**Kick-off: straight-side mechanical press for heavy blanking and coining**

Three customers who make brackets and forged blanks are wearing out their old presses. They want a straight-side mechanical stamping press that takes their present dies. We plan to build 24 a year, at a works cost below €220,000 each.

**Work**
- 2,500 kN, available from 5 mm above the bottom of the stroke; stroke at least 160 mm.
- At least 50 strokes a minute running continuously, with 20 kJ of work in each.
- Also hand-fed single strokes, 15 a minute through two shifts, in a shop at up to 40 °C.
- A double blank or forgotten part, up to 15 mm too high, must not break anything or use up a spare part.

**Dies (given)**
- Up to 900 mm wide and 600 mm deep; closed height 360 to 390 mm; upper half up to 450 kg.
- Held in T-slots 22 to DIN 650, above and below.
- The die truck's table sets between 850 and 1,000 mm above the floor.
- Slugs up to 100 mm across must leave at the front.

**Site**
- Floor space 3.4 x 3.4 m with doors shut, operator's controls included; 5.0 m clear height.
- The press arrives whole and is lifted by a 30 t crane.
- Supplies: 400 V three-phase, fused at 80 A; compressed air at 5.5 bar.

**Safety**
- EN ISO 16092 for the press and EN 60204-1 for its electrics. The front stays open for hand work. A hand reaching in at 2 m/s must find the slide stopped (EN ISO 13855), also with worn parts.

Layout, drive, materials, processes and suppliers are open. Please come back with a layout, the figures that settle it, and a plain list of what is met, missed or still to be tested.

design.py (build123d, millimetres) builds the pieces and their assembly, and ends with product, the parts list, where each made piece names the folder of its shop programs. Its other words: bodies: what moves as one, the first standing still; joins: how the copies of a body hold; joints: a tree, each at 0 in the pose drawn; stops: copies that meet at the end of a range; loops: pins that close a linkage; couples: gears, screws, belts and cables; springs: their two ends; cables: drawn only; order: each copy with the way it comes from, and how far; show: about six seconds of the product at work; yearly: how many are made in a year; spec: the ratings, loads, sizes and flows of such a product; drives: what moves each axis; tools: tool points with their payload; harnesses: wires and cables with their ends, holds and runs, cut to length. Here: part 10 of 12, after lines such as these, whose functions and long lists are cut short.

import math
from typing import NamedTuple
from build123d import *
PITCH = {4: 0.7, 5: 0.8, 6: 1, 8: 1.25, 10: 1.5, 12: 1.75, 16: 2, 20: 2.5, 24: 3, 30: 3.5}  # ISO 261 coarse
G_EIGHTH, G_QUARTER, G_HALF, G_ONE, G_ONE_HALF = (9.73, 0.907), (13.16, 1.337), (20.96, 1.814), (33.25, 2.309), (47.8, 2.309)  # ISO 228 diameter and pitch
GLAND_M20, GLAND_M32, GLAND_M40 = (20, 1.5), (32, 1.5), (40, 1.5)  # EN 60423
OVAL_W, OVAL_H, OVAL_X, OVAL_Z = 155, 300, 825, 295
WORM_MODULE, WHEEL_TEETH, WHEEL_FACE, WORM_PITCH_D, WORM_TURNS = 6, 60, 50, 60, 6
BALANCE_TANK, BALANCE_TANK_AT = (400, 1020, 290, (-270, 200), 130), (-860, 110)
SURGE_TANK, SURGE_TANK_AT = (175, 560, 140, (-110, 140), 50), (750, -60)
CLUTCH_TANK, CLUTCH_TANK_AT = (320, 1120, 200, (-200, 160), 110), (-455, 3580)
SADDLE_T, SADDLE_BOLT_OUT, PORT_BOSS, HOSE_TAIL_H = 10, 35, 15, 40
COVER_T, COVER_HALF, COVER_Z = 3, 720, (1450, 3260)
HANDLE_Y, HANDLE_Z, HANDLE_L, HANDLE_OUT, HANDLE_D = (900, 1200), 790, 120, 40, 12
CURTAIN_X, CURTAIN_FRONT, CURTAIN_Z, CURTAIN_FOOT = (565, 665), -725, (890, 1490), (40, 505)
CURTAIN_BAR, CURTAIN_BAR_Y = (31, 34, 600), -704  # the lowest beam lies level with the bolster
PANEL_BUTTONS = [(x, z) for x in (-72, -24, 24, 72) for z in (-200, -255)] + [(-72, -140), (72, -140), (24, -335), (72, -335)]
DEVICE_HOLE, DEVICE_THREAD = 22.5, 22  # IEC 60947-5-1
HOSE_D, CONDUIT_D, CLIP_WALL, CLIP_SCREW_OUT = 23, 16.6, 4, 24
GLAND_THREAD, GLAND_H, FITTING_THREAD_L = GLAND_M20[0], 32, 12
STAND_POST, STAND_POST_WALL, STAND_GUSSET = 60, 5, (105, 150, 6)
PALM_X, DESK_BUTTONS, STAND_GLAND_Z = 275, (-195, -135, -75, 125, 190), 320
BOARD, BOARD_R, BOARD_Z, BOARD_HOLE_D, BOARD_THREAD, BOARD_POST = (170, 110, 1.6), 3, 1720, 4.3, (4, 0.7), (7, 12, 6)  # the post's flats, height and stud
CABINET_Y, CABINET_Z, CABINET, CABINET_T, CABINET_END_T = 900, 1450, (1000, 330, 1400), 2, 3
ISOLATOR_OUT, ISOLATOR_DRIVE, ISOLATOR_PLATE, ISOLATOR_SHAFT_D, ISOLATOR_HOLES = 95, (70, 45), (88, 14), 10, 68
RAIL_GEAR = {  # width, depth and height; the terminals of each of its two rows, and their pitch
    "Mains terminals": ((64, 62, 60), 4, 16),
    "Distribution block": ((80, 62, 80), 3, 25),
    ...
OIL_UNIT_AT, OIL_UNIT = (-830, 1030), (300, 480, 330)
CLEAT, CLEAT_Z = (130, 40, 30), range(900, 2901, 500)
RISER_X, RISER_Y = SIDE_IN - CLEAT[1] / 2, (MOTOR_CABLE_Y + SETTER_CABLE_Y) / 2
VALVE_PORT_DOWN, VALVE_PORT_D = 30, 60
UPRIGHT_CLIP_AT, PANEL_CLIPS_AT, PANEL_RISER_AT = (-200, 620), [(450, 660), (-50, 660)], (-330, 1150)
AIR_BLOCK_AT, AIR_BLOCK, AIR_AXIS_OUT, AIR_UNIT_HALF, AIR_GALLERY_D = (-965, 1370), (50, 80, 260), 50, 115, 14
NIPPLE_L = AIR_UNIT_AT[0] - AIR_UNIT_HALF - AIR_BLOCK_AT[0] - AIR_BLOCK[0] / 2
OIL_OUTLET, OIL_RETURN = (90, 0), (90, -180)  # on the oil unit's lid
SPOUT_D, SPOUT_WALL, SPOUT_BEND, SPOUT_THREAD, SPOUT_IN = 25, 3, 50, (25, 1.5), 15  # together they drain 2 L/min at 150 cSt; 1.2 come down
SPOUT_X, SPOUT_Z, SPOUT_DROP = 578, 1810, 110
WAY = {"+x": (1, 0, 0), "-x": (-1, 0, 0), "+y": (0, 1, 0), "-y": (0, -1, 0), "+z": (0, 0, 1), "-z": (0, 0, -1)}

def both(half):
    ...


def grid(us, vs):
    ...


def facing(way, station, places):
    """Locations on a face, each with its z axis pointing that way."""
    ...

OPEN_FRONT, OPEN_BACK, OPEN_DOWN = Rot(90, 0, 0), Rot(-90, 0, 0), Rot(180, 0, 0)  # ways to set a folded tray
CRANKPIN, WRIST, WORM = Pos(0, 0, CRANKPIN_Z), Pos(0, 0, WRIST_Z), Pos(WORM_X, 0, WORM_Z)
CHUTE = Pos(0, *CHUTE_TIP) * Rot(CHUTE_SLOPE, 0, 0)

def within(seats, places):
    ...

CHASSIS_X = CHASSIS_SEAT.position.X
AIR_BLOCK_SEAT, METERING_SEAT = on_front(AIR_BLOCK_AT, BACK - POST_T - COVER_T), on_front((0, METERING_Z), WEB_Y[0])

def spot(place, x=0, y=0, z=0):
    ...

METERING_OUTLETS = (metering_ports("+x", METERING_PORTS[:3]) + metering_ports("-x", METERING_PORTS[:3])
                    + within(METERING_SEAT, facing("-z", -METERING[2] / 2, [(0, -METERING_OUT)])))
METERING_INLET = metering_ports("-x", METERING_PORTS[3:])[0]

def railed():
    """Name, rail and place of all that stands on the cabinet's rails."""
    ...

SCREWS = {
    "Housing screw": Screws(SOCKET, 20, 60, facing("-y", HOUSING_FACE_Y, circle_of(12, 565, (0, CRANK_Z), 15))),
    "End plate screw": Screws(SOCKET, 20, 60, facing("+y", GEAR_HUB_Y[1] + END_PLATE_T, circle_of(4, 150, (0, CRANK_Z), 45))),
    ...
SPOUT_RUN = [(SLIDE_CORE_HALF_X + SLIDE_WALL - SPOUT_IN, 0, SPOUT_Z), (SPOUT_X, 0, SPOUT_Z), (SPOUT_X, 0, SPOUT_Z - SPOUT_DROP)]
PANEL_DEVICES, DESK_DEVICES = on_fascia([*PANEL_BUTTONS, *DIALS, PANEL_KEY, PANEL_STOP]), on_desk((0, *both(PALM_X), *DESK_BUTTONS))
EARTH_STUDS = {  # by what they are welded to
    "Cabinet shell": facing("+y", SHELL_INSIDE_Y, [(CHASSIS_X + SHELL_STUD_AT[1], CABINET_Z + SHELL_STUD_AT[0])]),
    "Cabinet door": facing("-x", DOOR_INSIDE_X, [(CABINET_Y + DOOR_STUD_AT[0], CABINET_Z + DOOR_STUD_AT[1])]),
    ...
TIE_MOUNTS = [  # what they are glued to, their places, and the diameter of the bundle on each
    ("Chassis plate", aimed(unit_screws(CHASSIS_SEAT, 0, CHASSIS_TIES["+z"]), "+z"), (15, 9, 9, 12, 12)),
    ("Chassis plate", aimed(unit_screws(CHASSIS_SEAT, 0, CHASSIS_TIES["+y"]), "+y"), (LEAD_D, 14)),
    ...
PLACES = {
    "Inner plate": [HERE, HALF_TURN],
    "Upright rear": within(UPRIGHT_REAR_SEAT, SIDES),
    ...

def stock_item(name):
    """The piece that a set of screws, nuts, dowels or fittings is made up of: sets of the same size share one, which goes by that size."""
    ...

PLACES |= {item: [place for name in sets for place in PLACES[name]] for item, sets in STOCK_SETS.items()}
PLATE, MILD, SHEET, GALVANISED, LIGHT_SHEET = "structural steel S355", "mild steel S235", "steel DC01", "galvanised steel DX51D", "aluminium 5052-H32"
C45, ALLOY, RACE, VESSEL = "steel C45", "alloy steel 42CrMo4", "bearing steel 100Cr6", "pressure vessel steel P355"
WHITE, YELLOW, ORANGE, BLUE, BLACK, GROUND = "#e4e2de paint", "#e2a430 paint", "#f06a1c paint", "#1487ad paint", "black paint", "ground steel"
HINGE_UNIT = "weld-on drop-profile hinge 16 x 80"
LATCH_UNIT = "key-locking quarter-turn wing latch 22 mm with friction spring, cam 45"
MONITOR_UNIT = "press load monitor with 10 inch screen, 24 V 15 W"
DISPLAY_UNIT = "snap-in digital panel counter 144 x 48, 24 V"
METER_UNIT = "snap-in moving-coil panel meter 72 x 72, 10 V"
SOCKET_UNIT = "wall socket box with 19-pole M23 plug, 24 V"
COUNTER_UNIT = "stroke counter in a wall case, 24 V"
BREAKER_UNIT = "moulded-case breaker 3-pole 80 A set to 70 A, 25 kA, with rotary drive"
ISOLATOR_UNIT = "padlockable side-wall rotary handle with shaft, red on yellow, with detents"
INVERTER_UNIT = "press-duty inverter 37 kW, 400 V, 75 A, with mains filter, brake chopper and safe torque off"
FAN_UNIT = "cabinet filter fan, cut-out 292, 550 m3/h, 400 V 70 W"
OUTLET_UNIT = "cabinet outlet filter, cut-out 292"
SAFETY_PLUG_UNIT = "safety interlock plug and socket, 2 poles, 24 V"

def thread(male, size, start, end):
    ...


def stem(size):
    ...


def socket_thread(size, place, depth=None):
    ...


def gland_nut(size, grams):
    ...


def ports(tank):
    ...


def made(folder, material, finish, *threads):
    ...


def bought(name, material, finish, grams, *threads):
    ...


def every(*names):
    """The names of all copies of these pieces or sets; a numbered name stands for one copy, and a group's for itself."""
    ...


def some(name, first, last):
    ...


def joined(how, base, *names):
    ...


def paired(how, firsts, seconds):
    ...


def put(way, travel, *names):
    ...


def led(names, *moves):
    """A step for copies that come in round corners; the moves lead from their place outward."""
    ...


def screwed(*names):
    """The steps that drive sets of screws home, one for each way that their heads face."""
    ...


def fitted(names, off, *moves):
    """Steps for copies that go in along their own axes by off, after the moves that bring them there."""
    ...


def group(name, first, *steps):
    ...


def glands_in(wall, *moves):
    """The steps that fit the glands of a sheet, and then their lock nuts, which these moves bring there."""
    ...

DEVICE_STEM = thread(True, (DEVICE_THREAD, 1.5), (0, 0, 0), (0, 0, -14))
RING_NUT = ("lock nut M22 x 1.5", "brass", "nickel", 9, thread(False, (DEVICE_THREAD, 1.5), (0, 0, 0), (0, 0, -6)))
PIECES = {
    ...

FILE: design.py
    "Balance tank": bought("air receiver 110 L, 11 bar", VESSEL, WHITE, 52000, *ports(BALANCE_TANK)),
    "Surge tank": bought("air receiver 11 L, 11 bar", VESSEL, WHITE, 13000, *ports(SURGE_TANK)),
    "Clutch tank": bought("air receiver 80 L with standpipes, 11 bar", VESSEL, WHITE, 44000, *ports(CLUTCH_TANK)),
    "Relief valve": bought("safety relief valve G1/2, 8 bar", "brass", WHITE, 650, stem(G_HALF)),
    "Hose tail": bought("crimped hose tail G1/2 for 13 mm air hose", MILD, "zinc steel", 120, stem(G_HALF)),
    "Hose clip": bought("P-clip for 23 mm hose", "PA6", "black plastic", 9),
    # Air lines
    "Air inlet": bought("coupling plug G1/2 for the works' air hose", "brass", "nickel", 85, stem(G_HALF)),
    "Air nipple": bought("long double nipple G1/2", "brass", "blackened steel", 190, stem(G_HALF), thread(True, G_HALF, (0, 0, NIPPLE_L), (0, 0, NIPPLE_L + FITTING_THREAD_L))),
    "Air block": made("air_block", "aluminium 6061-T6", "black anodised aluminium"),
    "Check valve": bought("non-return valve G1/2 to 12 mm tube, 10 bar", "brass", "nickel", 160, stem(G_HALF)),
    "Air pressure switch": bought("pressure switch G1/4, opens under 5 bar, 24 V, plug M12", "brass", "black plastic", 120, stem(G_QUARTER)),
    "Balance regulator": bought("in-line regulator G1/4 to 12 mm tube, 1 to 7 bar, with non-return valve and contact gauge", "aluminium", BLACK, 380, stem(G_QUARTER)),
    "Air fitting": bought("push-in stud fitting G1/4 for 12 mm tube, 10 bar", "brass", "nickel", 35, stem(G_QUARTER)),
    "Air clip": bought("P-clip for 12 mm tube", "PA6", "black plastic", 6),
    "M20 gland for 12 mm": bought("strain-relief cable gland M20 x 1.5 for 7 to 13", "brass", "nickel", 45, stem(GLAND_M20)),
    "Drain cock": bought("condensate drain cock G1/4", "brass", "brass", 45, stem(G_QUARTER)),
    "Clutch pipe": made("clutch_pipe", MILD, WHITE),
    "Left balancer pipe": made("left_balancer_pipe", MILD, WHITE),
    "Right balancer pipe": made("right_balancer_pipe", MILD, WHITE),
    "Pipe fitting": bought("cutting-ring stud fitting 28 L, G1", MILD, "zinc steel", 270, stem(G_ONE)),
    "Pipe elbow": bought("adjustable cutting-ring elbow 28 L, G1", MILD, "zinc steel", 620, stem(G_ONE)),
    "Pipe clamp": bought("pipe clamp half DIN 3015 for 28", "PP", "green plastic", 35),
    # Oil and hydraulic lines
    "Feed fitting": bought("compression stud fitting G1/4 for 12 mm tube, 30 bar", "brass", "brass", 40, stem(G_QUARTER)),
    "Metering block": bought("progressive oil divider, 7 outlets, 4 L/min, with flow switch 24 V", MILD, "zinc steel", 3500,
                             socket_thread(G_QUARTER, METERING_SEAT.inverse() * METERING_INLET),
                             *[socket_thread(G_EIGHTH, place) for place in within(METERING_SEAT.inverse(), METERING_OUTLETS)]),
    "Metering fitting": bought("outlet fitting with non-return valve G1/8 for 6 mm tube", "brass", "brass", 16, stem(G_EIGHTH)),
    "Oil fitting": bought("compression stud fitting G1/8 for 6 mm tube, 30 bar", "brass", "brass", 14, stem(G_EIGHTH)),
    "Oil clip": bought("P-clip for 6 mm tube", "PA6", "black plastic", 4),
    "Oil nozzle": bought("oil spray bar G1/8, 170 long, 3 jets", "brass", "brass", 95, stem(G_EIGHTH)),
    "Oilway plug": bought("taper screw plug DIN 906 R1/4", MILD, "zinc steel", 8, thread(True, G_QUARTER, (0, 0, 0), (0, 0, -10))),
    "Oil spout": made("oil_spout", MILD, "zinc steel", thread(True, SPOUT_THREAD, SPOUT_RUN[0], (SPOUT_RUN[0][0] + SPOUT_IN, 0, SPOUT_Z))),
    "Gib tray": made("gib_tray", SHEET, WHITE),
    "Tray end": made("tray_end", SHEET, WHITE),
    "Standpipe": made("standpipe", MILD, WHITE),
    "Pan pipe": made("pan_pipe", MILD, WHITE),
    "Gutter": made("gutter", SHEET, WHITE),
    "Gutter end": made("gutter_end", SHEET, WHITE),
    "Drain boss": made("drain_boss", MILD, WHITE),
    "Return pipe": made("return_pipe", MILD, WHITE),
    "Hydraulic hose tail": bought("swaged hose tail G1/4, 400 bar", C45, "zinc steel", 70, stem(G_QUARTER)),
    "Clamp swivel": bought("swaged elbow hose tail G1/4, 400 bar", C45, "zinc steel", 110, stem(G_QUARTER)),
    "Clamp clip": bought("P-clip for 9 mm hose", "PA6", "black plastic", 5),
    "M20 gland for 9 mm": bought("strain-relief cable gland M20 x 1.5 for 5 to 10", "brass", "nickel", 45, stem(GLAND_M20)),
    # Covers and doors
    "Front cover": made("front_cover", SHEET, WHITE),
    "Door frame": made("door_frame", MILD, WHITE),
    "Front door": made("front_door", SHEET, WHITE),
    "Door seal": bought("self-adhesive sponge rubber door seal 10 x 22", "EPDM foam", "black rubber", 200),
    "Actuator pad": made("actuator_pad", MILD, WHITE),
    "Door actuator": bought("coded actuator 88 x 25 x 13 for the door's safety switch", "PBT-GF30", "black plastic", 45),
    "Door switch": bought("coded non-contact safety switch 24 V DC, 2 contacts, 88 x 25 x 13", "PBT-GF30", "black plastic", 70),
    "Hinge pin half": bought(HINGE_UNIT, MILD, WHITE, 74),
    "Hinge socket half": bought(HINGE_UNIT, MILD, WHITE, 47),
    "Latch housing": bought(LATCH_UNIT, "zinc", BLACK, 110, thread(True, (DEVICE_THREAD, 1.5), (0, 0, 0), (0, 0, -18))),
    "Latch insert": bought(LATCH_UNIT, "zinc", BLACK, 70),
    "Latch cam": bought(LATCH_UNIT, MILD, "zinc steel", 40),
    "Ring nut": bought(*RING_NUT),
    "Side cover": made("side_cover", MILD, WHITE),
    "Side hatch": made("side_hatch", MILD, WHITE),
    "Hatch handle": bought("bow handle 120 x 12, M6", MILD, "chrome", 160, *[thread(False, (6, 1), (0, 0, z), (0, -14, z)) for z in both(HANDLE_L / 2)]),
    "Rear guard": made("rear_guard", SHEET, WHITE),
    "Clutch fan": bought("plate-mounted EC axial fan 300 with finger guard and run signal, 2300 m3/h, 24 V 80 W", "galvanised steel", "black paint", 4500),
    "Gate frame": made("gate_frame", MILD, WHITE),
    "Rear gate": made("rear_gate", SHEET, WHITE),
    "Gate pane": made("gate_pane", "PC", "clear"),
    "Gate pane nut": {"bought": "ISO4032 M8"},
    "Left screen": made("left_screen", SHEET, WHITE),
    "Right screen": made("right_screen", SHEET, WHITE),
    "Screen strip": made("screen_strip", SHEET, WHITE),
    "Grommet": bought("open grommet 35 for a 45 hole in 3 mm sheet", "rubber NBR", "black rubber", 12),
    "Cable grommet": bought("membrane grommet for a 45 hole in 3 mm sheet", "rubber NBR", "black rubber", 16),
    "Chute": made("chute", SHEET, WHITE),
    "Chute cleat": made("chute_cleat", SHEET, WHITE),
    "Drain plug": bought("screw plug DIN 910 G1", MILD, "blackened steel", 210, stem(G_ONE)),
    "Name plate": made("name_plate", LIGHT_SHEET, BLACK),
    "Rating plate": made("rating_plate", LIGHT_SHEET, "white paint"),
    # Ladder
    "Front ladder rail": made("front_ladder_rail", MILD, YELLOW),
    "Rear ladder rail": made("rear_ladder_rail", MILD, YELLOW),
    "Rail plug": bought("ribbed end plug for tube 33.7 x 3.2", "LDPE", "yellow plastic", 5),
    "Ladder rung": made("ladder_rung", MILD, YELLOW),
    "Ladder stay": made("ladder_stay", MILD, YELLOW),
    "Wall pad": made("wall_pad", MILD, WHITE),
    "Ladder foot": made("ladder_foot", MILD, YELLOW),
    "Switch arm": made("switch_arm", MILD, WHITE),
    "Ladder switch": bought("ladder interlock switch 40 x 200, 2 NC, 24 V", "PA6-GF30", "white plastic", 260),
    # Light curtain, controls and fittings
    "Curtain guard": made("curtain_guard", SHEET, WHITE),
    "Light curtain": bought("light curtain bar, 14 mm resolution, 570 high, type 4, 24 V", "aluminium", "dark grey paint", 690,
                            *[thread(False, (6, 1), (CURTAIN_X[1] - COVER_T, CURTAIN_BAR_Y, z), (CURTAIN_X[1] - 15, CURTAIN_BAR_Y, z)) for z in both(250)]),
    "Monitor stand": made("monitor_stand", SHEET, WHITE),
    "Monitor frame": made("monitor_frame", MILD, WHITE),
    "Load monitor": bought(MONITOR_UNIT, "ABS", "#b0281e plastic", 2300),
    "Monitor bezel": bought(MONITOR_UNIT, "ABS", "light grey plastic", 90),
    "Monitor gasket": bought(MONITOR_UNIT, "rubber EPDM", "black rubber", 12),
    "Monitor screen": bought(MONITOR_UNIT, "glass", "#303234 plastic", 270),
    "Socket box": bought(SOCKET_UNIT, "PC", WHITE, 750),
    "Socket box lid": bought(SOCKET_UNIT, "PC", BLUE, 60),
    "Stand plug": bought(SOCKET_UNIT, "aluminium", "aluminium", 120),
    "Panel shelf": made("panel_shelf", MILD, WHITE),
    "Panel foot": made("panel_foot", MILD, BLACK),
    "Panel box": made("panel_box", SHEET, WHITE),
    "Panel frame": made("panel_frame", MILD, WHITE),
    "Panel board": made("panel_board", "FR4", "green plastic"),
    "Board post": bought("hexagon standoff M4 x 12, male and female", "brass", "nickel", 4,
                         thread(True, BOARD_THREAD, (0, 0, 0), (0, 0, -BOARD_POST[2])), socket_thread(BOARD_THREAD, Pos(0, 0, BOARD_POST[1]), 8)),
    "Fascia": made("fascia", LIGHT_SHEET, BLACK),
    "Panel display": bought(DISPLAY_UNIT, "PC", "#26282a plastic", 250),
    "Panel meter": bought(METER_UNIT, "PC", "white plastic", 180),
    "Push button": bought("push button 22 mm, 1 NO, 24 V", "PA6", "#55585c plastic", 45, DEVICE_STEM),
    "Mode dial": bought("rotary cam selector 22 mm with dial, 24 V", "PA6", "light grey plastic", 110, DEVICE_STEM),
    "Key switch": bought("key selector switch 22 mm, 24 V", "zinc", "chrome", 90, DEVICE_STEM),
    "Emergency stop": bought("emergency stop button 22 mm, twist release, 2 NC", "PA6", "#e03a1c plastic", 70, DEVICE_STEM),
    "Palm button": bought("mushroom run button 22 mm, 70 head, 1 NO 1 NC, 24 V", "PA6", "#1f9d63 plastic", 95, DEVICE_STEM),
    "Palm guard": bought("guard ring 90 for a 22 mm mushroom button", "PA6", "black plastic", 45),
    "Stroke counter": bought(COUNTER_UNIT, "ABS", WHITE, 1100),
    "Counter display": bought(COUNTER_UNIT, "PC", "black plastic", 30),
    "Block holder": made("block_holder", SHEET, BLACK),
    "Safety block": bought("die safety block 100 x 440, 300 kN", "aluminium", "#2c302e paint", 6500),
    "Safety socket": bought(SAFETY_PLUG_UNIT, "PA6", WHITE, 110),
    "Safety plug": bought(SAFETY_PLUG_UNIT, "PA6", "#e8a040 plastic", 90),
    "Plug hook": bought("lanyard cleat 90", "PA6", "#8a4a40 plastic", 35),
    "Blow valve": bought("double solenoid air valve G1/4 for the part ejector, 24 V 5 W", "aluminium", BLUE, 620, socket_thread(G_QUARTER, OPEN_BACK)),
    "Cable gland": bought("conduit gland M20 x 1.5", "PA6", "black plastic", 30, stem(GLAND_M20)),
    "Conduit clip": bought("P-clip for conduit 12", "PA6", "black plastic", 7),
    "Clutch valve": bought("monitored double press safety valve G1, 24 V 2 x 15 W", "aluminium", WHITE, 3200,
                           *[thread(False, G_ONE, (0, 0, z), (0, -18, z)) for z in both(VALVE_PORT_DOWN)]),
    "Upper junction wall": made("upper_junction_wall", MILD, WHITE),
    "Lower junction wall": made("lower_junction_wall", MILD, WHITE),
    "Junction lid": made("junction_lid", SHEET, WHITE),
    "Junction seal": bought("self-adhesive sponge rubber strip 10 x 3", "EPDM foam", "light grey rubber", 12),
    "Junction terminals": bought("flat terminal strip, 12 ways, 2.5 mm2", "PA6 V0", "grey plastic", 70),
    "Junction gland": bought("conduit gland M20 x 1.5 for conduit 16", "PA6", "black plastic", 14, stem(GLAND_M20)),
    "Gauge pad": made("gauge_pad", MILD, WHITE),
    "Strain link": bought("bolt-on strain gauge sensor for the load monitor, 350 ohm full bridge", C45, "nickel", 260),
    "Slide box": bought("passive distributor, 4 sockets M12, with trunk lead, 24 V, IP67", "PBT-GF30", "black plastic", 190),
    # Two-hand stand
    "Stand base": made("stand_base", MILD, WHITE),
    "Stand post": made("stand_post", MILD, WHITE, thread(False, GLAND_M32, (STAND_POST / 2, 0, STAND_GLAND_Z), (STAND_POST / 2 - STAND_POST_WALL, 0, STAND_GLAND_Z))),
    "Stand gusset": made("stand_gusset", MILD, WHITE),
    "Stand gland": bought("strain-relief cable gland M32 x 1.5 for 14 to 21", "PA6", "black plastic", 35, stem(GLAND_M32)),
    "Desk floor": made("desk_floor", SHEET, ORANGE),
    "Desk": made("desk", SHEET, ORANGE),
    # Cabinet and supply units
    "Cabinet shell": made("cabinet_shell", SHEET, WHITE),
    "Cabinet roof": made("cabinet_roof", SHEET, WHITE),
    "Cabinet floor": made("cabinet_floor", SHEET, WHITE),
    "Cabinet frame": made("cabinet_frame", MILD, WHITE),
    "Cabinet door": made("cabinet_door", SHEET, WHITE),
    "Cabinet seal": bought("self-adhesive sponge rubber door seal 10 x 22", "EPDM foam", "black rubber", 290),
    "Filter fan": bought(FAN_UNIT, "ABS V0", "light grey plastic", 3100),
    "Fan impeller": bought(FAN_UNIT, "PA6-GF30 V0", "black plastic", 450),
    "Inlet mat": bought(FAN_UNIT, "polyester felt", "white plastic", 50),
    "Outlet grille": bought(OUTLET_UNIT, "ABS V0", "light grey plastic", 800),
    "Outlet mat": bought(OUTLET_UNIT, "polyester felt", "white plastic", 50),
    "Isolator plate": bought(ISOLATOR_UNIT, "PA6-GF30", "yellow plastic", 120,
                             *[socket_thread((5, PITCH[5]), place, 10) for place in facing("+y", 0, grid([0], both(ISOLATOR_HOLES / 2)))]),
    "Isolator handle": bought(ISOLATOR_UNIT, "PA6-GF30", "#c0281e plastic", 170),
    "Brake resistor": bought("brake resistor 20 ohm, 2 kW, in a slotted hood", "galvanised steel", "zinc steel", 6500),
    "Chassis spacer": bought("steel spacer sleeve 11 x 25 x 20", MILD, "zinc steel", 60),
    "Chassis plate": made("chassis_plate", GALVANISED, "zinc steel"),
    "Inverter": bought(INVERTER_UNIT, "PC-ABS V0", "dark grey plastic", 15400),
    "Inverter sink": bought(INVERTER_UNIT, "aluminium", "aluminium", 12600),
    "Main breaker": bought(BREAKER_UNIT, "BMC", "dark grey plastic", 1050),
    "Breaker pads": bought(BREAKER_UNIT, "silver-plated copper", "silver", 210),
    "Mounting rail": bought("DIN rail 35 x 7.5 x 380", MILD, "zinc steel", 135),
    "Short rail": bought("DIN rail 35 x 7.5 x 100", MILD, "zinc steel", 35),
    "Mains terminals": bought("row of 4 rail terminals 35 mm2, the first an earth terminal", "PA6 V0", "grey plastic", 320),
    "Distribution block": bought("rail distribution terminal block 3-pole 125 A, 35 mm2 through, 4 taps a pole", "PA6 V0", "grey plastic", 420),
    "Contactor": bought("contactor 3-pole 65 A, coil 24 V DC, with mirror contact", "PA6-GF30 V0", "light grey plastic", 900),
    "Circuit breaker": bought("miniature circuit breaker 3-pole C6, 400 V", "PA6-GF30 V0", "light grey plastic", 330),
    "Power supply": bought("rail power supply 400 V to 24 V 20 A", "aluminium", "aluminium", 1000),
    "Load protector": bought("electronic circuit protector 24 V, 3 x 4 A", "PC-ABS V0", "light grey plastic", 160),
    "Motor starter": bought("reversing motor starter with protection 2.5 A and brake output, 400 V", "PA6-GF30 V0", "light grey plastic", 420),
    "Safety relay": bought("safety relay, 2 channels, 4 contacts, 45 wide, 24 V", "PC-ABS V0", "yellow plastic", 330),
    "Press controller": bought("press safety PLC, two-hand, cam and valve monitoring, 16 in, 4 out, 24 V", "PC-ABS V0", "yellow plastic", 520),
    "Controller": bought("PLC CPU, 14 in, 10 out, analogue 2 in and 1 out, RS-485, 110 wide, 24 V", "PC-ABS V0", "dark grey plastic", 415),
    "Signal module": bought("PLC module, 10 in, 10 out, 70 wide, 24 V", "PC-ABS V0", "dark grey plastic", 310),
    "Potential block": bought("rail terminal block, 26 ways of one potential, 1.5 mm2", "PA6 V0", "#1f4fa0 plastic", 55),
    "Motor terminals": bought("row of 14 rail terminals 2.5 mm2, 3 of them earth terminals", "PA6 V0", "grey plastic", 130),
    "Terminal row": bought("row of 98 rail terminals 1.5 mm2, 3 of them earth terminals", "PA6 V0", "grey plastic", 400),
    "End stop": bought("end stop for DIN rail", "PA6 V0", "dark grey plastic", 7),
    "Wiring duct": bought("slotted wiring duct 40 x 80 x 400", "PVC", "grey plastic", 170),
    "Duct lid": bought("lid for wiring duct 40 x 400", "PVC", "grey plastic", 55),
    "Riser duct": bought("slotted wiring duct 40 x 80 x 700", "PVC", "grey plastic", 260),
    "Riser lid": bought("lid for wiring duct 40 x 700", "PVC", "grey plastic", 95),
    "Earth bar": bought("earth terminal bar, 8 ways, 25 mm2", "brass", "brass", 450),
    "Cable rail": made("cable_rail", GALVANISED, "zinc steel"),
    "Oil unit": bought("circulating oil unit 40 L, 4 L/min, 400 V 370 W, with filter and level switch", MILD, "grey paint", 36000,
                       socket_thread(G_QUARTER, Pos(*OIL_OUTLET, OIL_UNIT[2])), socket_thread(G_ONE, Pos(*OIL_RETURN, OIL_UNIT[2]), 18)),
    "Clamp pump": bought("air-driven die clamp pump unit, four checked circuits, 250 bar, 24 V", MILD, WHITE, 20500),
    "Air panel": made("air_panel", SHEET, BLACK),
    "Air unit": bought("air service unit G1/2, dump valve, filter-regulator, lubricator, 3000 L/min", "aluminium", "dark grey paint", 2000,
                       *[socket_thread(G_HALF, facing(way, WAY[way][0] * AIR_UNIT_HALF, [(-AIR_AXIS_OUT, 0)])[0]) for way in ("-x", "+x")]),
    # Ways of the cables
    "Cable tray": made("cable_tray", GALVANISED, "zinc steel"),
    "Cable cleat": bought("split twin cable cleat for 24 and 12", "PA6", "black plastic", 130),
    "Motor cable gland": bought("EMC cable gland M40 x 1.5 for 19 to 28", "brass", "nickel", 190, stem(GLAND_M40)),
    "Control cable gland": bought("EMC cable gland M20 x 1.5 for 7 to 13", "brass", "nickel", 48, stem(GLAND_M20)),
    "Sensor gland": bought("strain-relief cable gland M20 x 1.5 for 4 to 7", "brass", "nickel", 45, stem(GLAND_M20)),
    "Loom gland": bought("conduit gland M32 x 1.5 for conduit 23", "PA6", "black plastic", 28, stem(GLAND_M32)),
    "Small gland nut": gland_nut(GLAND_M20, 6),
    "Loom gland nut": gland_nut(GLAND_M32, 13),
    "Large gland nut": gland_nut(GLAND_M40, 24),
    "Gland plug": bought("blanking screw M20 x 1.5", "brass", "nickel", 20, stem(GLAND_M20)),
    "Loom clip": bought("P-clip for conduit 23", "PA6", "black plastic", 12),
    "Deck clip": bought("P-clip for 7 mm cable", "PA6", "black plastic", 4),
    "Slide clip": bought("P-clip for two 5 mm cables", "PA6", "black plastic", 5),
    "Tie mount": bought("self-adhesive cable tie mount 28 x 28", "PA6", "black plastic", 2),
    "Earth stud": bought("weld-on earthing stud M8 x 25 with contact washer and nut", MILD, "copper", 35),
    **{stock_item(name): {"bought": f"{s.standard} M{s.d}x{s.length}"} for name, s in SCREWS.items()},
}

# Frame seams are bevelled MAG welds; covers and boxes are stitch welded.
JOINS = [
    *[join for plate in every("Inner plate") for join in joined("weld", plate, "Bed front", "Bed rear", "Bed top", "Crown front", "Crown rear")],
    *joined("weld", "Bed top", "Bed front", "Bed rear", "Bed rib"),
    *joined("weld", "Crown rear", "Main boss", "Gear pan"),
    *joined("weld", "Crown front", "Roof ledge-1"),
    *joined("weld", "Gear wall", "Upright rear", "Gear pan", "Roof ledge-2", "Deck", "Rear lifting lug"),
    *[join for plate in ("Inner plate-1", "Right side plate") for join in joined(
        "weld", plate, "Sole plate", "Right upright front", "Upright rear-1", "Right upright cap", "Window liner-3", "Window liner-4")],
    *[join for plate in ("Inner plate-2", "Left side plate") for join in joined(
        "weld", plate, "Left sole plate", "Left upright front", "Upright rear-2", "Left upright cap", "Window liner-1", "Window liner-2")],
    *joined("weld", "Right side plate", "Right rear post", "Deck", "Bridge lug-1", "Foot cap-2", "Foot cap-3"),
    *joined("weld", "Left side plate", "Left rear post", "Deck", "Bridge lug-2", "Foot cap-1", "Foot cap-4"),
    *joined("weld", "Sole plate", "Right rear post", "Foot gusset-2", "Foot gusset-3"),
    *joined("weld", "Left sole plate", "Left rear post", "Foot gusset-1", "Foot gusset-4"),
    *joined("weld", "Rear tie", "Left rear post", "Right rear post"),
    *paired("weld", ["Foot cap"], ["Foot gusset"]),
    *paired("weld", ["Lifting lug"], ["Left upright front", "Right upright front"]),
    *joined("glue", "Sole plate", "Floor pad-2", "Floor pad-3"),
    *joined("glue", "Left sole plate", "Floor pad-1", "Floor pad-4"),
    *paired("press", ["Main bush"], ["Crown rear", "Front housing"]),
    *joined("press", "Pinion shaft", "Nose bearing inner", "Tail bearing inner"),
    *joined("snap", "Pinion shaft", "Nose circlip"),
    *joined("press", "Crown rear", "Nose bearing outer"),
    *joined("press", "Tail housing", "Shaft seal", "Tail bearing outer"),  # seats P7, for the shock load
    *joined("press", "Flywheel", "Flywheel bearing outer", "Drive pin"),
    *joined("press", "Clutch hub", "Piston pin"),
    *joined("press", "Clutch piston", "Piston bush"),
    *paired("press", ["Round bush", "Slotted bush"], 2 * ["Friction disc"]),
    *joined("glue", "Friction disc-1", *some("Friction lining", 1, 2)),
    *joined("glue", "Friction disc-2", *some("Friction lining", 3, 4)),
    *joined("weld", "Belt guard", "Belt guard back"),
    *joined("press", "Connecting rod", "Wrist bush"),
    *paired("press", ["Shell dowel"], ["Rod cap", "Connecting rod"]),
    *joined("press", "Slide", "Overload cylinder", "Plate dowel-5"),
    *paired("press", ["Guide bush"], ["Balancer head"]),
    *joined("press", "End plate", "Cam driver"),
    *joined("press", "Crank cover", "Cam shaft seal"),
    *joined("press", "Connecting rod", "Cap dowel"),
    *joined("press", "Slide plate", *some("Plate dowel", 1, 2)),
    *joined("press", "Bed top", *some("Plate dowel", 3, 4)),
    *joined("weld", "Gear pan", "Standpipe"),
    *joined("weld", "Gutter", "Gutter end", "Drain boss-1"),
    *joined("weld", "Gear pan", "Drain boss-2"),
    *paired("weld", ["Tray end"], ["Gib tray"]),
    # The nut of each pipe fitting closes its cutting ring on the pipe.
    *joined("crimp", "Clutch pipe", "Pipe fitting-1", "Pipe fitting-2"),
    *joined("crimp", "Pan pipe", "Pipe fitting-3"),
    *joined("crimp", "Return pipe", "Pipe fitting-4", "Pipe fitting-5"),
    *joined("crimp", "Left balancer pipe", "Pipe elbow-1", "Pipe elbow-3"),

    *joined("crimp", "Right balancer pipe", "Pipe elbow-2", "Pipe elbow-4"),
    *joined("press", "Worm", "Worm bearing inner"),
    *joined("clamp", "Bolster", "Die clamp-1", "Die clamp-2", "Die clamp-5", "Die clamp-6"),
    *joined("clamp", "Slide plate", "Die clamp-3", "Die clamp-4", "Die clamp-7", "Die clamp-8"),
    *paired("weld", ["Balancer flange", "Balancer head"], ["Balancer barrel", "Balancer barrel"]),
    *joined("weld", "Top platform", "Breather drum"),
    *joined("weld", "Door frame", "Front cover", *some("Hinge pin half", 1, 2)),
    *joined("weld", "Front door", "Actuator pad-1", *some("Hinge socket half", 1, 2)),
    *joined("weld", "Gate frame", *some("Hinge pin half", 5, 6)),
    *joined("weld", "Rear gate", "Actuator pad-2", *some("Hinge socket half", 5, 6)),
    *joined("glue", "Front door", "Door seal"),
    *joined("glue", "Front cover", "Rating plate"),
    *joined("weld", "Chute", "Chute cleat"),
    *joined("weld", "Front ladder rail", "Ladder rung", "Ladder stay-1", "Ladder foot-1"),
    *joined("weld", "Rear ladder rail", "Ladder rung", "Ladder stay-2", "Ladder foot-2"),
    *paired("press", ["Rail plug"], ["Front ladder rail", "Rear ladder rail"]),
    *paired("weld", ["Wall pad"], ["Ladder stay", "Switch arm"]),
    *joined("weld", "Monitor stand", "Monitor frame"),
    *joined("weld", "Panel box", "Panel frame"),
    *joined("snap", "Fascia", "Panel display", "Panel meter"),
    *joined("rests", "Block holder", "Safety block"),
    *[join for name in RAIL_GEAR for join in paired("snap", [name], [rail for device, rail, _ in railed() if device == name])],
    *paired("snap", ["Duct lid", "Riser lid"], ["Wiring duct", "Riser duct"]),
    *joined("snap", "Cabinet door", "Filter fan", "Outlet grille"),
    *joined("glue", "Cabinet door", "Cabinet seal"),
    *joined("weld", "Side cover", "Upper junction wall", "Lower junction wall"),
    *joined("glue", "Junction lid", "Junction seal"),
    *paired("weld", ["Gauge pad"], 2 * ["Upright rear-1"] + 2 * ["Upright rear-2"]),
    *paired("weld", ["Earth stud"], EARTH_STUDS),
    *paired("glue", ["Tie mount"], [base for base, places, _ in TIE_MOUNTS for _ in places]),
    *joined("weld", "Stand post", "Stand base", "Stand gusset", "Desk floor"),
    *joined("weld", "Cabinet shell", "Cabinet roof", "Cabinet floor", "Cabinet frame"),
    *joined("weld", "Cabinet frame", *some("Hinge pin half", 3, 4)),
    *joined("weld", "Cabinet door", *some("Hinge socket half", 3, 4)),
]

FRAME_STEPS = [
    {"put": every("Sole plate")},
    put("+z", 100, "Inner plate-1"),
    put("-x", 100, "Bed top", "Crown front", "Crown rear"),
    put("-y", 600, "Bed rib"),
    put("-y", 400, "Bed front"),
    put("+y", 400, "Bed rear"),
    put("-y", 100, "Main boss"),
    put("+y", 100, "Gear pan", "Roof ledge-1"),
    put("-z", 150, "Standpipe", "Drain boss-2"),
    put("-x", 100, "Inner plate-2"),
    put("-x", 100, "Left sole plate", "Window liner-1"),
    put("-x", 400, "Window liner-2"),
    put("+x", 100, "Window liner-3"),
    put("+x", 400, "Window liner-4"),
    put("-y", 100, "Left upright front", "Right upright front"),
    put("+y", 100, "Upright rear"),
    put("+y", 100, "Gear wall"),
    put("+z", 100, "Roof ledge-2", "Left rear post", "Right rear post"),
    put("+y", 300, "Rear tie", "Deck"),
    put("-x", 100, "Left side plate"),
    put("+x", 100, "Right side plate"),
    put("+z", 100, "Left upright cap", "Right upright cap", "Rear lifting lug"),
    put("-y", 300, "Foot gusset-1", "Foot gusset-2", "Lifting lug"),
    put("+y", 300, "Foot gusset-3", "Foot gusset-4"),
    put("-y", 200, "Foot cap-1", "Foot cap-2"),
    put("+y", 200, "Foot cap-3", "Foot cap-4"),
    *[led([lug], (inward, 0, 0), (0, 600, 0)) for lug, inward in zip(every("Bridge lug"), both(600))],
    *[led([name], (-700, 0, 0), (0, 900, 0)) for name in ("Cable cleat", "Cleat screw")],
    *fitted(some("Earth stud", 3, 4), 40),
    *[led(some(name, first, last), (0, 60, 0), (inward, 0, 0), (0, 1100, 0))
      for name, count in (("Gauge pad", 2), ("Strain link", 1), ("Gauge screw", 2)) for first, last, inward in ((1, count, -300), (count + 1, 2 * count, 300))],
    *fitted(some("Gland plug", 1, 2) + ["Control cable gland-3"], 60, (-500, 0, 0), (0, 1100, 0)), *fitted(["Gland plug-3"], 60, (500, 0, 0), (0, 1100, 0)),
    *fitted(some("Tie mount", 12, 13), 60, (-500, 0, 400), (0, 1100, 0)), *fitted(["Tie mount-14"], 60, (500, 0, 400), (0, 1100, 0)),
    *fitted(some("Gland plug", 4, 7), 30, (0, 0, -1000), (0, 1300, 0)),
    *[step for name in ("Loom clip", "Loom clip screw") for step in (
        *fitted(some(name, 1, 6), 700, (0, 1000, 0)), *fitted(some(name, 7, 7), 200, (0, 200, 0), (500, 0, 0), (0, 800, 0)),
        *fitted(some(name, 8, 9), 190, (0, 0, OVAL_Z - UPRIGHT_CLIP_AT[1]), (0, -800, 0)), *fitted(some(name, 10, 12), 60))],
    put("-y", 400, "Floor pad-1", "Floor pad-2"),
    put("+y", 400, "Floor pad-3", "Floor pad-4"),
]

DRIVE_STEPS = [
    put("-y", 200, "Main bush-1"), *fitted(["Drain plug-2"], 60, (0, 1200, 0)),
    put("+z", 1500, "Main gear"),
    group("crankshaft", "Crankshaft", *fitted(["Oilway plug-1"], 20)),
    put("-y", 1200, "@crankshaft"),
    group("front bearing", "Front housing", put("+y", 200, "Main bush-2")),
    put("-y", 450, "@front bearing"), *screwed("Housing screw"),
    group("end plate", "End plate", put("+y", 50, "Cam driver")),
    put("+y", 120, "@end plate"), *screwed("End plate screw"),
    put("+y", 50, "Oldham disc"),
    group("crank cover", "Crank cover", put("-y", 20, "Cam shaft seal", "Crank cover O-ring")),
    put("+y", 50, "@crank cover"), *screwed("Crank cover screw"),
    put("+y", 50, "Cam switch", "Cam switch shaft"), *screwed("Cam switch screw"),
    put("+y", 1200, "Nose bearing outer"),
    group("pinion", "Pinion shaft", put("-y", 60, "Nose bearing inner"), put("-y", 20, "Nose circlip")),
    put("+y", 1200, "@pinion"),
    group("tail housing", "Tail housing", put("-y", 80, "Tail bearing inner", "Tail bearing outer"), put("-y", 100, "Tail housing O-ring"), put("-y", 20, "Tail ring"),
          *screwed("Tail ring screw"), put("+y", 30, "Shaft seal")),
    put("+y", 900, "@tail housing"), *screwed("Tail housing screw"),
    put("+y", 800, "Sleeve O-ring"), put("+y", 800, "Seal sleeve"),
    put("+z", 70, "Jack stud"), led(some("Jack nut", 1, 4), (0, 0, -50), (-150, 0, 0), (0, 900, 0)),
    *[led([name], (0, 100, -5), (inward, 0, 0), (0, 800, 0)) for name, inward in (("Left screen", 60), ("Right screen", -60))],
    *[step for k, inward in ((1, 100), (6, -100)) for step in fitted(some("Screen screw", k, k + 4), 30, (0, 0, -1460), (inward, 0, 0), (0, 900, 0))],
    group("flywheel", "Flywheel", put("-y", 100, "Flywheel bearing outer-1", "Flywheel bearing inner-1"), put("+y", 220, "Bearing spacer"),
          put("+y", 100, "Flywheel bearing outer-2", "Flywheel bearing inner-2"), put("+y", 100, "Drive pin")),
    put("+y", 1000, "@flywheel"),
    group("clutch piston", "Clutch piston", put("-y", 60, "Piston bush"), put("+y", 40, "Clutch outer seal", "Clutch inner seal")),
    *[group(name, f"Friction disc-{k}", put("-y", 20, f"Friction lining-{2 * k - 1}"), put("+y", 20, f"Friction lining-{2 * k}"),
            put("-y", 40, f"Round bush-{k}", f"Slotted bush-{k}"))
      for k, name in ((1, "clutch disc"), (2, "brake disc"))],
    group("clutch", "Clutch hub", put("+y", 200, "Piston pin", "Brake spring"), put("+y", 200, "@clutch disc"), put("+y", 200, "@clutch piston"),
          put("+y", 200, "@brake disc"), put("+y", 30, "Hub O-ring"), put("+y", 100, "Clutch cylinder"), *screwed("Clutch screw"), *fitted(["Air way plug"], 120)),
    put("+y", 600, "@clutch"), *screwed("Shaft end screw"),
    led(["Brake bridge"], (0, 45, 0), (0, 0, 500), (-2200, 0, 0)),
    *[led(some("Bridge bolt", k, k + 1), (0, 70, 0), (inward, 0, 0), (0, 600, 0)) for k, inward in ((1, 500), (3, -500))],
    put("+y", 400, "Brake pin"), *screwed("Brake pin screw"),
    put("+y", 250, "Union stay", "Tie mount-22"), *screwed("Union stay screw"),
    {"group": "union", "steps": [{"put": every("Union rotor", "Union case")}, put("-x", 30, "Quick exhaust valve"), put("-x", 20, "Clutch hose tail-2")]},
    put("+y", 250, "@union"),
    group("wear switch", "Wear switch", put("-y", 40, "Sensor nut-5"), put("+y", 60, "Wear bracket"), put("+y", 60, "Sensor nut-6")),
    put("+y", 450, "@wear switch"), *screwed("Wear bracket screw"),
    put("+z", 40, "Belt guard filler"), *screwed("Filler screw"),
    put("+z", 180, *some("Jack nut", 5, 8)),
    group("motor plate", "Motor plate", *fitted(["Earth stud-5"], 40), *screwed("Motor bolt")),
    put("+z", 160, "@motor plate"),
    put("+z", 140, *some("Jack nut", 9, 12)),
    {"group": "motor", "steps": [{"put": every("Main motor", "Main motor cowl", "Main motor shaft")}, put("-y", 130, "Motor pulley"), put("-y", 20, "Pulley washer"),
                                 *screwed("Pulley bolt")]},
    put("+z", 700, "@motor"),
    *[led(some("Motor nut", k, k + 1), (0, 0, 21), (outward, 0, 0), (0, 900, 0)) for k, outward in ((1, -60), (3, 60))],
    {"put": every("Drive belt"), "in_place": "wound"},
    group("belt guard", "Belt guard", put("+y", 20, "Belt guard back")),
    put("+z", 750, "@belt guard"), *screwed("Belt guard screw"),
]

SLIDE_STEPS = [
    *[group(f"gib {k}", f"Gib-{k}", *fitted([f"Gib plug-{k}", f"Oil fitting-{k}"], 20), put("+x" if k % 2 else "-x", 20, f"Gib shim-{k}")) for k in range(1, 5)],
    *[group(f"jack bar {k}", f"Jack bar-{k}", *[step for name in ("Gib lock nut", "Gib push screw") for step in fitted(some(name, 2 * k - 1, 2 * k), 90)]) for k in range(1, 5)],
    *[led([f"@jack bar {k}"], (inward, 0, 0), (0, -1300, 0)) for k, inward in zip((1, 2), both(20))],
    *fitted(some("Jack bar screw", 1, 8), 95, (0, -1300, 0)),
    *[led([f"@gib {k}"], (inward, 0, 0), (0, -1300, 0)) for k, inward in zip((1, 2), both(5))],
    *fitted(some("Gib screw", 1, 12), 124, (0, -1300, 0)),
    *[step for k, inward in zip((1, 3), both(100)) for step in fitted(some("Gib pull screw", k, k + 1), 75, (inward, 0, 0), (0, -1400, 0))],
    group("overload piston", "Overload piston", put("-z", 40, "Overload seal")),
    group("overload unit", "Overload cylinder", put("+z", 120, "@overload piston"), put("+z", 60, "Stop ring"), *screwed("Stop ring screw")),
    group("dump valve", "Dump valve", put("+y", 30, "Dump valve O-ring"), put("-x", 20, "Tank O-ring"), put("-x", 20, "Overload tank"), *screwed("Overload tank screw"),
          *fitted(["Overload hose tail", "Oil fitting-8"], 20)),
    group("rod", "Connecting rod", put("+y", 230, "Wrist bush"), put("+z", 220, every("Shell dowel")[1], "Cap dowel"), put("+z", 200, "Big end shell-2")),
    group("screw", "Adjusting screw", put("-z", 260, "Nut retainer"), put("-y", 200, "Guide key"), *screwed("Guide key screw"), put("-z", 200, "Worm wheel nut"),
          put("+x", 20, "Nut key-1"), put("-x", 20, "Nut key-2"), put("-x", 200, "Limit dog"), *screwed("Dog screw")),
    group("limit sensors", "Sensor bracket", *fitted(["Limit sensor"], 30), *fitted(some("Sensor nut", 1, 4), 60)),
    group("slide plate", "Slide plate", *fitted([*some("Plate dowel", 1, 2), "Oilway plug-3", *some("Oilway plug", 6, 9), "Clamp swivel"], 40),
          *fitted(["Manifold O-ring"], -20),
          put("-y", 100, *some("Clamp manifold", 1, 2)), put("+y", 100, *some("Clamp manifold", 3, 4)), *screwed("Manifold screw")),
    group("slide", "Slide",
          put("+x", 30, "Side liner-1", "Side liner-3"), put("-x", 30, "Side liner-2", "Side liner-4"),
          put("+y", 30, "Face liner-1", "Face liner-2"), put("-y", 30, "Face liner-3", "Face liner-4"), *screwed("Side liner screw", "Face liner screw"),
          put("+z", 30, "Way wiper"), *screwed("Wiper screw"), put("+x", 260, "Oil spout-1"), put("-x", 260, "Oil spout-2"), put("+y", 100, "Oilway plug-2"),
          put("-z", 50, "@slide plate"), *screwed("Slide plate screw"),
          put("+z", 950, "Plate dowel-5"), put("+z", 900, "@overload unit"), put("-y", 250, "@dump valve"), *screwed("Dump valve screw"), put("+z", 600, "Retainer shim"),
          put("+z", 800, "Worm wheel"), put("+z", 800, "@screw"), *screwed("Retainer screw"),
          put("+z", 500, "@limit sensors"), *screwed("Sensor bracket screw"),
          {**put("+y", 650, "Worm"), "lead": math.pi * WORM_MODULE, "at": tuple(WORM.position)},
          put("+y", 60, "Worm bearing outer-1", "Worm bearing inner-1"), put("-y", 60, "Worm bearing outer-2", "Worm bearing inner-2"),
          *fitted(["Worm cover O-ring", "Setter O-ring"], 250), put("+y", 40, "Worm cover"), put("-y", 130, "Setter motor", "Setter motor shaft"),
          *[led([bolt], (0, -32, 0), (outward, 0, 0)) for bolt, outward in zip(every("Setter motor bolt"), (900, -900, -900, 900))],
          put("-y", 100, "Overload pump", "Slide box", "Slide clip"), *screwed("Worm cover screw", "Overload pump screw", "Slide box screw", "Slide clip screw"),
          put("+z", 400, "@rod"), put("-y", 400, "Wrist pin"),
          {"put": every("Keeper plate"), "path": [[0, 0, -20], [0, -100, 0]]}, *screwed("Keeper bolt")),
    {"put": ["@slide"], "path": [[0, 0, -320], [0, -1400, 0]]},
    group("cap", "Rod cap", put("-z", 220, every("Shell dowel")[0]), put("-z", 200, "Big end shell-1")),
    put("+z", 1000, "@cap"), *screwed("Rod bolt"),
    *[led([f"@gib {k}"], (0, -105, 0), (inward, 0, 0), (0, -400, 0)) for k, inward in zip((3, 4), both(5))],
    *fitted(some("Gib screw", 13, 24), 135, (0, -600, 0)),
    *[led([f"@jack bar {k}"], (inward, 0, 0), (0, -400, 0)) for k, inward in zip((3, 4), both(20))],
    *fitted(some("Jack bar screw", 9, 16), 95, (0, -600, 0)), *fitted(some("Gib pull screw", 5, 8), 400),
    *fitted(["Setter cable gland-2", "Control cable gland-2", "Sensor gland-3", "Tube gland-5", *some("Gland plug", 8, 9)], 50, (0, -500, 0)),
    *fitted(["Hose gland-2", "Hose gland-4"], 200, (0, 100, 0), (0, 0, -700), (0, 1300, 0)),
    *fitted(some("Plate dowel", 3, 4), 40, (0, -1000, 0)),
    group("bolster", "Bolster", *fitted([*some("Oilway plug", 4, 5), "Clamp coupler", "Clamp hose tail"], 20)),
    led(["@bolster"], (0, 0, 40), (0, -1400, 0)), led(["Bolster screw"], (0, 0, 220), (0, -1300, 0)),
    put("-y", 1100, "Die lifter"), led(["Die lifter screw"], (0, 0, 85), (0, -1300, 0)),
    put("-y", 150, "Die arm block"), *screwed("Die arm screw"),
    put("-y", 350, *some("Die clamp", 1, 4)), put("+y", 350, *some("Die clamp", 5, 8)),
    group("metering block", "Metering block", *fitted(["Metering fitting", "Feed fitting-2"], 20)),
    led(["@metering block"], (0, -20, 0), (0, 0, 500)), *fitted(["Metering block screw"], 70, (0, 0, 500)),
    *[led([f"Oil fitting-{k}"], (0, 0, 20), (150, inward, 0), (0, 0, 700)) for k, inward in ((5, 100), (6, -100))],
    *fitted(["Oil fitting-7", "Oil nozzle", "Tube gland-6"], 20, (0, 0, 400)), *fitted(["Sensor gland-2"], 20, (0, 100, 0), (0, 0, 400)),
    *fitted(["Oil clip"], 50, (0, 0, 1400)), *fitted(["Oil clip screw"], 50, (0, 0, 1400)),
    put("+z", 100, "Crown roof"), *screwed("Roof screw"),
    *[step for k in (1, 2) for step in (
        group(f"balancer {k}", f"Balancer barrel-{k}", put("+z", 40, f"Balancer flange-{k}"), put("-z", 40, f"Balancer head-{k}"),
              put("-z", 60, f"Balancer rod seal-{k}"), put("-z", 40, f"Guide bush-{k}")),
        put("+z", 450, f"@balancer {k}"),
        *fitted([f"Pipe elbow-{k}"], 15, (0, 0, -950), (0, -1200, 0)),
        group(f"balancer rod {k}", f"Balancer rod-{k}", put("+z", 100, f"Balancer piston-{k}"), put("+z", 50, f"Piston nut-{k}"), put("+z", 70, f"Balancer piston seal-{k}")),
        put("+z", 1600, f"@balancer rod {k}"))],
    put("+z", 50, "Balancer lid"), *screwed("Balancer screw"),
]

OUTFIT_STEPS = [
    put("+z", 50, "Mount stud"),
    put("+z", 350, "Mount spring", "Breather filter"),
    group("platform", "Top platform", put("-z", 30, "Breather drum")),
    put("+z", 350, "@platform"),
    put("+z", 70, *some("Mount nut", 1, 4)), put("+z", 50, *some("Mount nut", 5, 8)),
    put("+z", 50, *some("Pipe clamp", 1, 2)), put("+z", 450, "Left balancer pipe", "Right balancer pipe"), put("+z", 50, *some("Pipe clamp", 3, 4)), *screwed("Pipe clamp screw"),
    group("balance tank", "Balance tank", *fitted(["Relief valve-1", "Hose tail-1", "Drain cock-1", "Air fitting-4", *some("Pipe elbow", 3, 4)], 30)),
    group("surge tank", "Surge tank", *fitted(["Relief valve-2", "Hose tail-2", "Drain cock-2"], 30)),
    put("+z", 100, "@balance tank"), put("+z", 100, "@surge tank"), *screwed("Balance tank bolt", "Surge tank bolt"),
    put("+z", 30, "Hose clip"), put("-y", 30, "Conduit clip"), *screwed("Clip screw"),
    *fitted(some("Tube gland", 1, 4), 60, (500, 0, 0), (0, 1100, 0)), *fitted(["Hose gland-1", "Hose gland-3"], 60, (-500, 0, 0), (0, 1100, 0)), put("+z", 50, "Tube gland-7"),
    *[step for name in ("Air clip", "Air clip screw") for step in (
        *fitted(some(name, 1, 3), 40, (450, 0, 0), (0, 400, 0)), *fitted(some(name, 4, 6), 40, (0, 0, 150), (0, 400, 0)))],
    put("+y", 1100, "Clamp clip"), put("+y", 1100, "Clamp clip screw"),
    *fitted(["Tie mount-20"], 600, (0, 600, 0)), *fitted(["Tie mount-11", "Tie mount-21"], 60, (450, 0, 0), (0, 400, 0)),
    group("oil unit", "Oil unit", *fitted(["Feed fitting-1", "Pipe fitting-5"], 30)),
    put("+x", 500, "@oil unit"), put("-x", 500, "Clamp pump"),
    led(["Oil unit bolt"], (0, 0, 610), (600, 0, 0), (0, 1000, 0)), led(["Clamp pump screw"], (-700, 0, 0), (0, 700, 0)),
    led(["Cable tray"], (0, 0, 410), (0, 105, 0), (2000, 0, 0)),
    *[led([screw], (0, 0, 600), (inward, 0, 0), (0, 1000, 0)) for screw, inward in zip(every("Cable tray screw"), (200, -200))],
    group("air unit", "Air unit", put("+x", 30, "Air inlet"), put("-x", 30, "Air nipple"), put("-x", 30, "Air block"),
          *fitted(["Balance regulator"], 20), *fitted(["Check valve", "Air pressure switch", *some("Air fitting", 1, 3)], 20)),
    *[led([name], (0, -210, 0), (700, 0, 0), (0, 700, 0)) for name in ("Air panel", "Air panel screw", "@air unit", "Air unit screw", "Air block screw")],
    *fitted(["Pipe fitting-3"], 800, (0, 1200, 0)), led(["Pan pipe"], (0, 0, -500), (0, 1200, 0)),
    led(["Return pipe"], (0, 0, 200), (300, 0, 0), (0, 1200, 0)),
    group("gutter", "Gutter", put("+x", 20, "Gutter end-1"), put("-x", 20, "Gutter end-2"), put("-z", 20, "Drain boss-1"), put("-z", 20, "Pipe fitting-4")),
    led(["@gutter"], (0, 0, 20), (0, 1200, 0)), *fitted(["Gutter screw"], 40, (0, 0, -60), (0, 1200, 0)),
    *[step for k in (1, 2) for step in (group(f"tray {k}", f"Gib tray-{k}", put("-y", 20, f"Tray end-{k}")), put("-y", 1400, f"@tray {k}"))],
    *screwed("Tray screw"),
    group("chute", "Chute", put("-z", 30, "Chute cleat")),
    {"put": ["@chute"], "from": tuple(-CHUTE.y_axis.direction), "travel": 500}, *screwed("Chute screw"),
    put("-y", 300, "Drain plug-1", "Name plate"), *screwed("Name plate screw"),
    *fitted(["Deck clip"], 30, (0, 600, 0)), *fitted(["Deck clip screw"], 40, (0, 600, 0)),
    *[step for k, grommet in ((1, "Grommet"), (2, "Cable grommet")) for step in (
        group(f"strip {k}", f"Screen strip-{k}", put("+x", 20, grommet)), led([f"@strip {k}"], (both(-10)[k - 1], 0, 0), (0, 400, 0)))],
    *screwed("Strip screw"),
    group("hatch", "Side hatch", put("-x", 30, "Hatch handle"), *screwed("Handle screw")),
    group("side cover", "Side cover", put("-x", 40, "Upper junction wall", "Earth stud-8"), put("-x", 40, "Lower junction wall"),
          put("-x", 40, "Junction terminals"), *screwed("Junction strip screw"), *glands_in("Side cover"), *glands_in("Junction wall")),
    group("junction lid", "Junction lid", put("+x", 20, "Junction seal"), *glands_in("Junction lid")),
    put("-x", 50, "@hatch"), put("-x", 80, "@side cover"), *screwed("Hatch screw", "Side cover screw"),
    group("switch arm", "Wall pad-3", put("-x", 30, "Switch arm")),
    group("clutch valve", "Clutch valve", put("+x", 20, "Clutch hose tail-1", "Pipe fitting-1")),
    put("-x", 50, "@switch arm"), put("-x", 80, "@clutch valve"), put("-x", 50, "Ladder switch"), put("-x", 50, "@junction lid"),
    *screwed("Switch arm screw", "Clutch valve screw", "Junction screw", "Ladder switch screw"),
    led(["Clutch pipe"], (70, 0, 0), (0, 1200, 0)),
    group("clutch tank", "Clutch tank", *fitted(["Relief valve-3", "Drain cock-3", "Air fitting-5", "Pipe fitting-2"], 30)),
    put("+z", 600, "@clutch tank"),
    led(some("Clutch tank bolt", 1, 2), (0, 27, 0), (0, 0, 800)), led(some("Clutch tank bolt", 3, 4), (0, 27, 0), (0, 0, -120), (0, 1100, 0)),
    group("ladder", "Front ladder rail", put("+y", 40, "Ladder rung"), put("+y", 40, "Rear ladder rail"), put("+x", 40, "Ladder stay", "Ladder foot"),
          put("+x", 40, "Wall pad-1", "Wall pad-2")),
    put("-x", 400, "@ladder"), *screwed("Ladder pad bolt", "Ladder foot bolt"), put("-z", 30, "Rail plug"),
    group("front door", "Front door", put("+y", 30, "Actuator pad-1"), *[put("-x", 20, f"Hinge socket half-{k}", f"Hinge pin half-{k}") for k in (1, 2)],
          put("+y", 30, "Door seal"), *[put("-y", 50, f"Latch housing-{k}", f"Latch insert-{k}") for k in (1, 2)], put("+y", 40, *some("Latch nut", 1, 2))),
    group("front cover", "Front cover", put("-y", 20, "Door frame"), put("-y", 50, "@front door"), put("+y", 30, "Latch cam-1", "Latch cam-2"), put("-y", 20, "Rating plate"),
          put("+y", 300, "Door switch-1", "Door actuator-1", "Tie mount-19"), *screwed("Door switch screw")),
    put("-y", 500, "@front cover"), *screwed("Front cover screw"),
]

CONTROL_STEPS = [
    put("-y", 100, "Curtain guard"), *screwed("Curtain guard screw"),
    put("-x", 120, "Light curtain-1"), put("+x", 120, "Light curtain-2"), *screwed("Curtain screw"),
    group("monitor stand", "Monitor stand", put("-y", 20, "Monitor frame")),
    put("-y", 50, "@monitor stand"), *screwed("Monitor stand screw"),
    put("-y", 50, "Load monitor", "Monitor bezel", "Monitor gasket", "Monitor screen"), *screwed("Monitor screw"),
    put("-y", 50, "Socket box", "Socket box lid", "Stand plug"), put("-y", 120, "Socket box screw"),
    put("-y", 50, "Safety socket", "Safety plug"),
    group("blow valve", "Blow valve", *fitted(["Air fitting-6"], 20)), put("-y", 50, "@blow valve"),
    put("-y", 50, "Plug hook", "Cable gland"), *screwed("Safety socket screw", "Plug hook screw", "Blow valve screw"),
    put("+x", 50, "Stroke counter", "Counter display"), put("+x", 50, "Block holder"), *screwed("Counter screw"), *fitted(["Holder screw"], 25, (0, 0, 150), (300, 0, 0)),
    put("+x", 300, "Panel shelf"), *screwed("Shelf bolt"),
    {"put": every("Safety block"), "path": [[0, 0, 90], [300, 0, 0]]},
    put("+z", 30, "Panel foot"), *screwed("Panel foot screw"),
    group("panel box", "Panel box", put("-y", 20, "Panel frame"), *glands_in("Panel box", (60, 0, 0), (0, -200, 0)), put("-y", 200, "Board post"), put("-y", 200, "Panel board"),
          *screwed("Board screw"),
          *[led([copy], (0, -60, 0), (inward, 0, 0), (0, -200, 0)) for copy, inward in (("Earth stud-6", 50), ("Tie mount-10", -50), ("Tie mount-18", 50))]),
    put("+x", 300, "@panel box"), *screwed("Panel box screw"),
    group("fascia", "Fascia", put("-y", 90, "Panel display", "Panel meter", "Mode dial", "Key switch", "Emergency stop-1", *some("Push button", 1, len(PANEL_BUTTONS))),
          put("+y", 90, *some("Device nut", 1, len(PANEL_DEVICES)))),
    put("-y", 100, "@fascia"), *screwed("Fascia screw"),
    group("chassis", "Chassis plate", put("+x", 30, "Mounting rail", "Short rail", "Wiring duct", "Earth bar", "Cable rail"),
          put("+x", 30, *some("Tie mount", 1, 7), *some("Tie mount", 15, 16)), put("+x", 100, "Riser duct"),
          *screwed("Rail screw", "Duct screw", "Earth bar screw", "Cable rail screw"),
          put("+x", 100, "Inverter", "Inverter sink"), put("+x", 100, "Main breaker", "Breaker pads"), *screwed("Inverter screw", "Breaker screw"),
          put("+x", 100, *RAIL_GEAR), put("+x", 30, "Duct lid", "Riser lid")),
    group("cabinet", "Cabinet shell", put("-z", 20, "Cabinet floor"), put("+z", 20, "Cabinet roof"), put("+x", 20, "Cabinet frame"),
          *fitted(["Earth stud-1", "Tie mount-8"], 100, (300, 0, 0)), *glands_in("Cabinet floor"), *glands_in("Cabinet roof"), put("+z", 50, "Brake resistor"),
          *screwed("Resistor screw")),
    put("+x", 100, "@cabinet"), put("+x", 400, "Chassis spacer"), put("+x", 400, "@chassis"), *screwed("Cabinet bolt"),
    put("-y", 150, "Isolator plate", "Isolator handle"), *fitted(["Isolator screw"], 60, (400, 0, 0)),
    group("cabinet door", "Cabinet door", *[put("-y", 20, f"Hinge socket half-{k}", f"Hinge pin half-{k}") for k in (3, 4)],
          put("-x", 40, "Earth stud-2", "Tie mount-9", "Tie mount-17", "Cabinet seal"),
          *[put("+x", 50, f"Latch housing-{k}", f"Latch insert-{k}") for k in (3, 4)], put("-x", 40, *some("Latch nut", 3, 4)), put("-x", 30, *some("Latch cam", 3, 4)),
          put("+x", 150, "Filter fan", "Fan impeller", "Inlet mat"), put("+x", 50, "Outlet grille", "Outlet mat")),
    {"put": ["@cabinet door"], "path": [[0, -25, 0], [200, 0, 0]]},
    led(["Rear guard"], (0, 57, 0), (0, 0, -360), (0, 1000, 0)), *screwed("Rear guard screw"), *fitted(["Guard lip screw"], 470, (0, 900, 0)),
    put("+y", 50, "Clutch fan"), *screwed("Clutch fan screw"),
    group("desk", "Desk", put("+z", 20, "Palm guard"),
          put("+z", 90, "Palm button", "Emergency stop-2", *every("Push button")[len(PANEL_BUTTONS):]), put("-z", 130, *every("Device nut")[len(PANEL_DEVICES):])),
    group("stand", "Stand base", put("+z", 30, "Stand post"), put("+x", 120, "Stand gusset-1"), put("-x", 120, "Stand gusset-2"), put("+z", 30, "Desk floor"),
          put("+z", 40, "Earth stud-7"), put("+x", 30, "Stand gland"), put("+z", 60, "@desk"), *screwed("Desk screw")),
    put("-y", 300, "@stand"),
    group("gate leaf", "Rear gate", put("-y", 30, "Actuator pad-2"), *[put("+x", 20, f"Hinge socket half-{k}", f"Hinge pin half-{k}") for k in (5, 6)],
          *[put("+y", 50, f"Latch housing-{k}", f"Latch insert-{k}") for k in (5, 6)], put("-y", 40, *some("Latch nut", 5, 6))),
    group("rear gate", "Gate frame", put("+y", 50, "@gate leaf"), put("-y", 30, "Latch cam-5", "Latch cam-6"), put("-y", 50, "Gate pane"), *screwed("Gate pane screw"),
          put("-y", 50, "Gate pane nut"), put("-y", 50, "Door switch-2", "Door actuator-2"), *screwed("Gate switch screw")),
    put("+y", 300, "@rear gate"), *screwed("Gate frame screw"),
]


# ======== Wires, cables and hoses ========

def end(copy, by, at, way):
    return {"on": copy, "by": by, "at": at, "out": WAY[way]}


def fitting_end(name, k, height):
    """A line's end on top of copy k of a screw-in fitting."""
    place = PLACES[name][k - 1] * Pos(0, 0, height)
    return {"on": every(name)[k - 1], "by": "fitting", "at": tuple(place.position), "out": tuple(place.z_axis.direction)}


def tail_end(name, k, on):
    return {**fitting_end(name, k, HOSE_TAIL_H), "on": on, "drawn": every(name)[k - 1]}


def gland_holds(height, *names):
    return {f"{name}-{k}": {"by": copy, "at": spot(place, z=height), "along": tuple(place.z_axis.direction)}
            for name in names for k, (copy, place) in enumerate(zip(every(name), PLACES[name]), 1)}


def cleat_holds(line_name, y):
    return {f"{line_name} cleat {k}": {"by": f"Cable cleat-{k}", "at": (RISER_X, y, z), "along": WAY["+z"]} for k, z in enumerate(CLEAT_Z, 1)}


def clip_holds(name, diameter):
    return {copy: {"by": copy, "at": spot(place, z=diameter / 2 + CLIP_WALL), "along": tuple(place.x_axis.direction)} for copy, place in zip(every(name), PLACES[name])}


def riser(line_name, count):
    """A run from the first cleat up to the last of count."""
    return [step for k in range(1, count + 1) for step in (CLEAT_Z.step + 2, f"{line_name} cleat {k}")][1:]


def inside(along, up, height):
    """A point in the cabinet."""
    return (round(CHASSIS_X) + height, CABINET_Y + along, CABINET_Z + up)


TIED_D = [diameter for _, _, bundles in TIE_MOUNTS for diameter in bundles]
